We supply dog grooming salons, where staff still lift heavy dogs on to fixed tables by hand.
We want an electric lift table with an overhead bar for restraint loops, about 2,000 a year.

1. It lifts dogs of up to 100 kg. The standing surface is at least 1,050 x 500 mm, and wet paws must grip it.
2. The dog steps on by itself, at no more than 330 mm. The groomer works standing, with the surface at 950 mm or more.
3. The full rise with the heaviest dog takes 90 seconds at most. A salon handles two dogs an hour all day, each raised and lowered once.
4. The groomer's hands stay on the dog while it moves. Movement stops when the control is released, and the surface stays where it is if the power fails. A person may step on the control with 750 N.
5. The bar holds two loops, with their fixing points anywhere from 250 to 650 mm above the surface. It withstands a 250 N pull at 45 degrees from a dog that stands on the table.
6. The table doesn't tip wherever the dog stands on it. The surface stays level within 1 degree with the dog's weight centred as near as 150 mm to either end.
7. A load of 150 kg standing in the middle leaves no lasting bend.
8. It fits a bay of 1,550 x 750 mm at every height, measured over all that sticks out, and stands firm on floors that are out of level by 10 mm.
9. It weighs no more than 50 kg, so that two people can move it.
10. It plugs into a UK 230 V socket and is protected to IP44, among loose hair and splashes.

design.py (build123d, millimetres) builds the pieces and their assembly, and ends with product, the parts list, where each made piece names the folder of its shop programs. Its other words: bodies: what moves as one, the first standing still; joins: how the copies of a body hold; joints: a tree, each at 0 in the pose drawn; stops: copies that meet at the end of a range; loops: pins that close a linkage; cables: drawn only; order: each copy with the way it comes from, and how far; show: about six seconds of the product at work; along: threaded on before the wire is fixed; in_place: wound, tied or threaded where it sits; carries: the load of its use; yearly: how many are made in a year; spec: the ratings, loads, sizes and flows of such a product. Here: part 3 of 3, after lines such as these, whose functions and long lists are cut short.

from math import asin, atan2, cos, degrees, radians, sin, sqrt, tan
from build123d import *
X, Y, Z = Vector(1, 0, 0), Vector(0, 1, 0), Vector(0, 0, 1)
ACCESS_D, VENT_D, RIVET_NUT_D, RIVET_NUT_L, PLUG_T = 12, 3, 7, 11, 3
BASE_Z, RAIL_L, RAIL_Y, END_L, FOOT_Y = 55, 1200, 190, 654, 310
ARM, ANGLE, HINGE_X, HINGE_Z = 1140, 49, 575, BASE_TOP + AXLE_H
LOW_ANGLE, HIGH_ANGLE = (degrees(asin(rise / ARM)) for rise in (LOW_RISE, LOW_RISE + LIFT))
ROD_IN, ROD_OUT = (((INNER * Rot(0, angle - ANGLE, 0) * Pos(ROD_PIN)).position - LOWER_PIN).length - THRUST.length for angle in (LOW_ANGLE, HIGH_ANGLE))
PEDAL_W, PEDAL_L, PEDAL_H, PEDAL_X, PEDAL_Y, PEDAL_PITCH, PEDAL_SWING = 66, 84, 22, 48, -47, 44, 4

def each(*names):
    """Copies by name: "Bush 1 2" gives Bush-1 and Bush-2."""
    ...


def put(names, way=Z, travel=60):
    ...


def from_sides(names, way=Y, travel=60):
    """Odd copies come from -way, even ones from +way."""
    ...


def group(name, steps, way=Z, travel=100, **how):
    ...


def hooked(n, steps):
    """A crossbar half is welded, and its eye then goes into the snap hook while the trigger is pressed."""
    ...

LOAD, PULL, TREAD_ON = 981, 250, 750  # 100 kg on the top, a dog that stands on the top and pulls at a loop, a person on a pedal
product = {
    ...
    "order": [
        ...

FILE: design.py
        *[put(f"{name} {pair_of}", way, 40) for name in ("Bolt spacer", "Socket washer", "Socket bolt nut") for pair_of, way in (("1 2", X), ("3 4", -X))],
        *group("board", [put("Board 1"), put("T-nut 1 2 3 4 5 6"), put("Mat 1"), {"put": ["Edging-1"], "in_place": "wound"}]),
        put("Board screw 1 2 3 4 5 6", -Z, 150),

        *[step for n in (1, 2) for step in group(f"upright {n}", [
            put(f"Upright {n}"), put(f"Stop pin {n}", Y), put(f"Upright plug {n}"), put(f"Upright plug {n + 2}", -Z)], Z, 250)],
        put("Upright screw 1 2", Y), put("Upright nut 1 2", -Y),
        *from_sides("Socket knob 1 2, Socket knob stud 1 2", X),
        *group("crossbar", [
            *hooked(1, [put("Corner sleeve 1"), put("Inner bar 1", X), put("Brace 1", X - Z), put("Bar nut 1", -X), put("Eye 1", -Z)]),
            *group("right half", hooked(2, [put("Corner sleeve 2"), put("Outer bar 1", -X), put("Brace 2", -X - Z), put("Bar nut 2", Y), put("Bar nut 3"), put("Eye 2", -Z)]), X, 250),
        ], Z, 170),
        put("Bar knob 1, Bar knob stud 1", -X), put("Bar knob 2, Bar knob stud 2"), put("Wing screw 1", Y),
        *[step for n in (1, 2) for step in ({"put": [f"Strap-{n}"], "in_place": "threaded"}, {"put": each(f"Slider {n}", f"Adjuster {n}"), "along": f"Strap-{n}"})],
    ],
    "show": [
        {"move": {"down pedal": PEDAL_SWING}, "seconds": 0.2}, {"move": {"rod": ROD_IN}, "seconds": 2.6},
        {"move": {"down pedal": 0, "up pedal": PEDAL_SWING}, "seconds": 0.3}, {"move": {"rod": 0}, "seconds": 2.6}, {"move": {"up pedal": 0}, "seconds": 0.2},
    ],
    "carries": [{"on": ["Mat-1"], "newtons": LOAD}],
    "spec": {"size": [None, END_L + 2 * PLUG_T, None], "volts": 230, "watts": 200, "ip": 44,
             "grams": 52200,
             "loads": [{"on": "Eye-1", "newtons": PULL, "way": (0, -1, -1)}, {"on": "Eye-2", "newtons": PULL, "way": (-1, 0, -1)}, {"on": "Pedal base-1", "newtons": TREAD_ON, "way": -Z}],
             "work": [{"drive": "rod", "by": "motor", "out": "inner frame", "travel": HIGH_ANGLE - LOW_ANGLE, "newtons": LOAD * ARM, "rated": 8000}]},
}
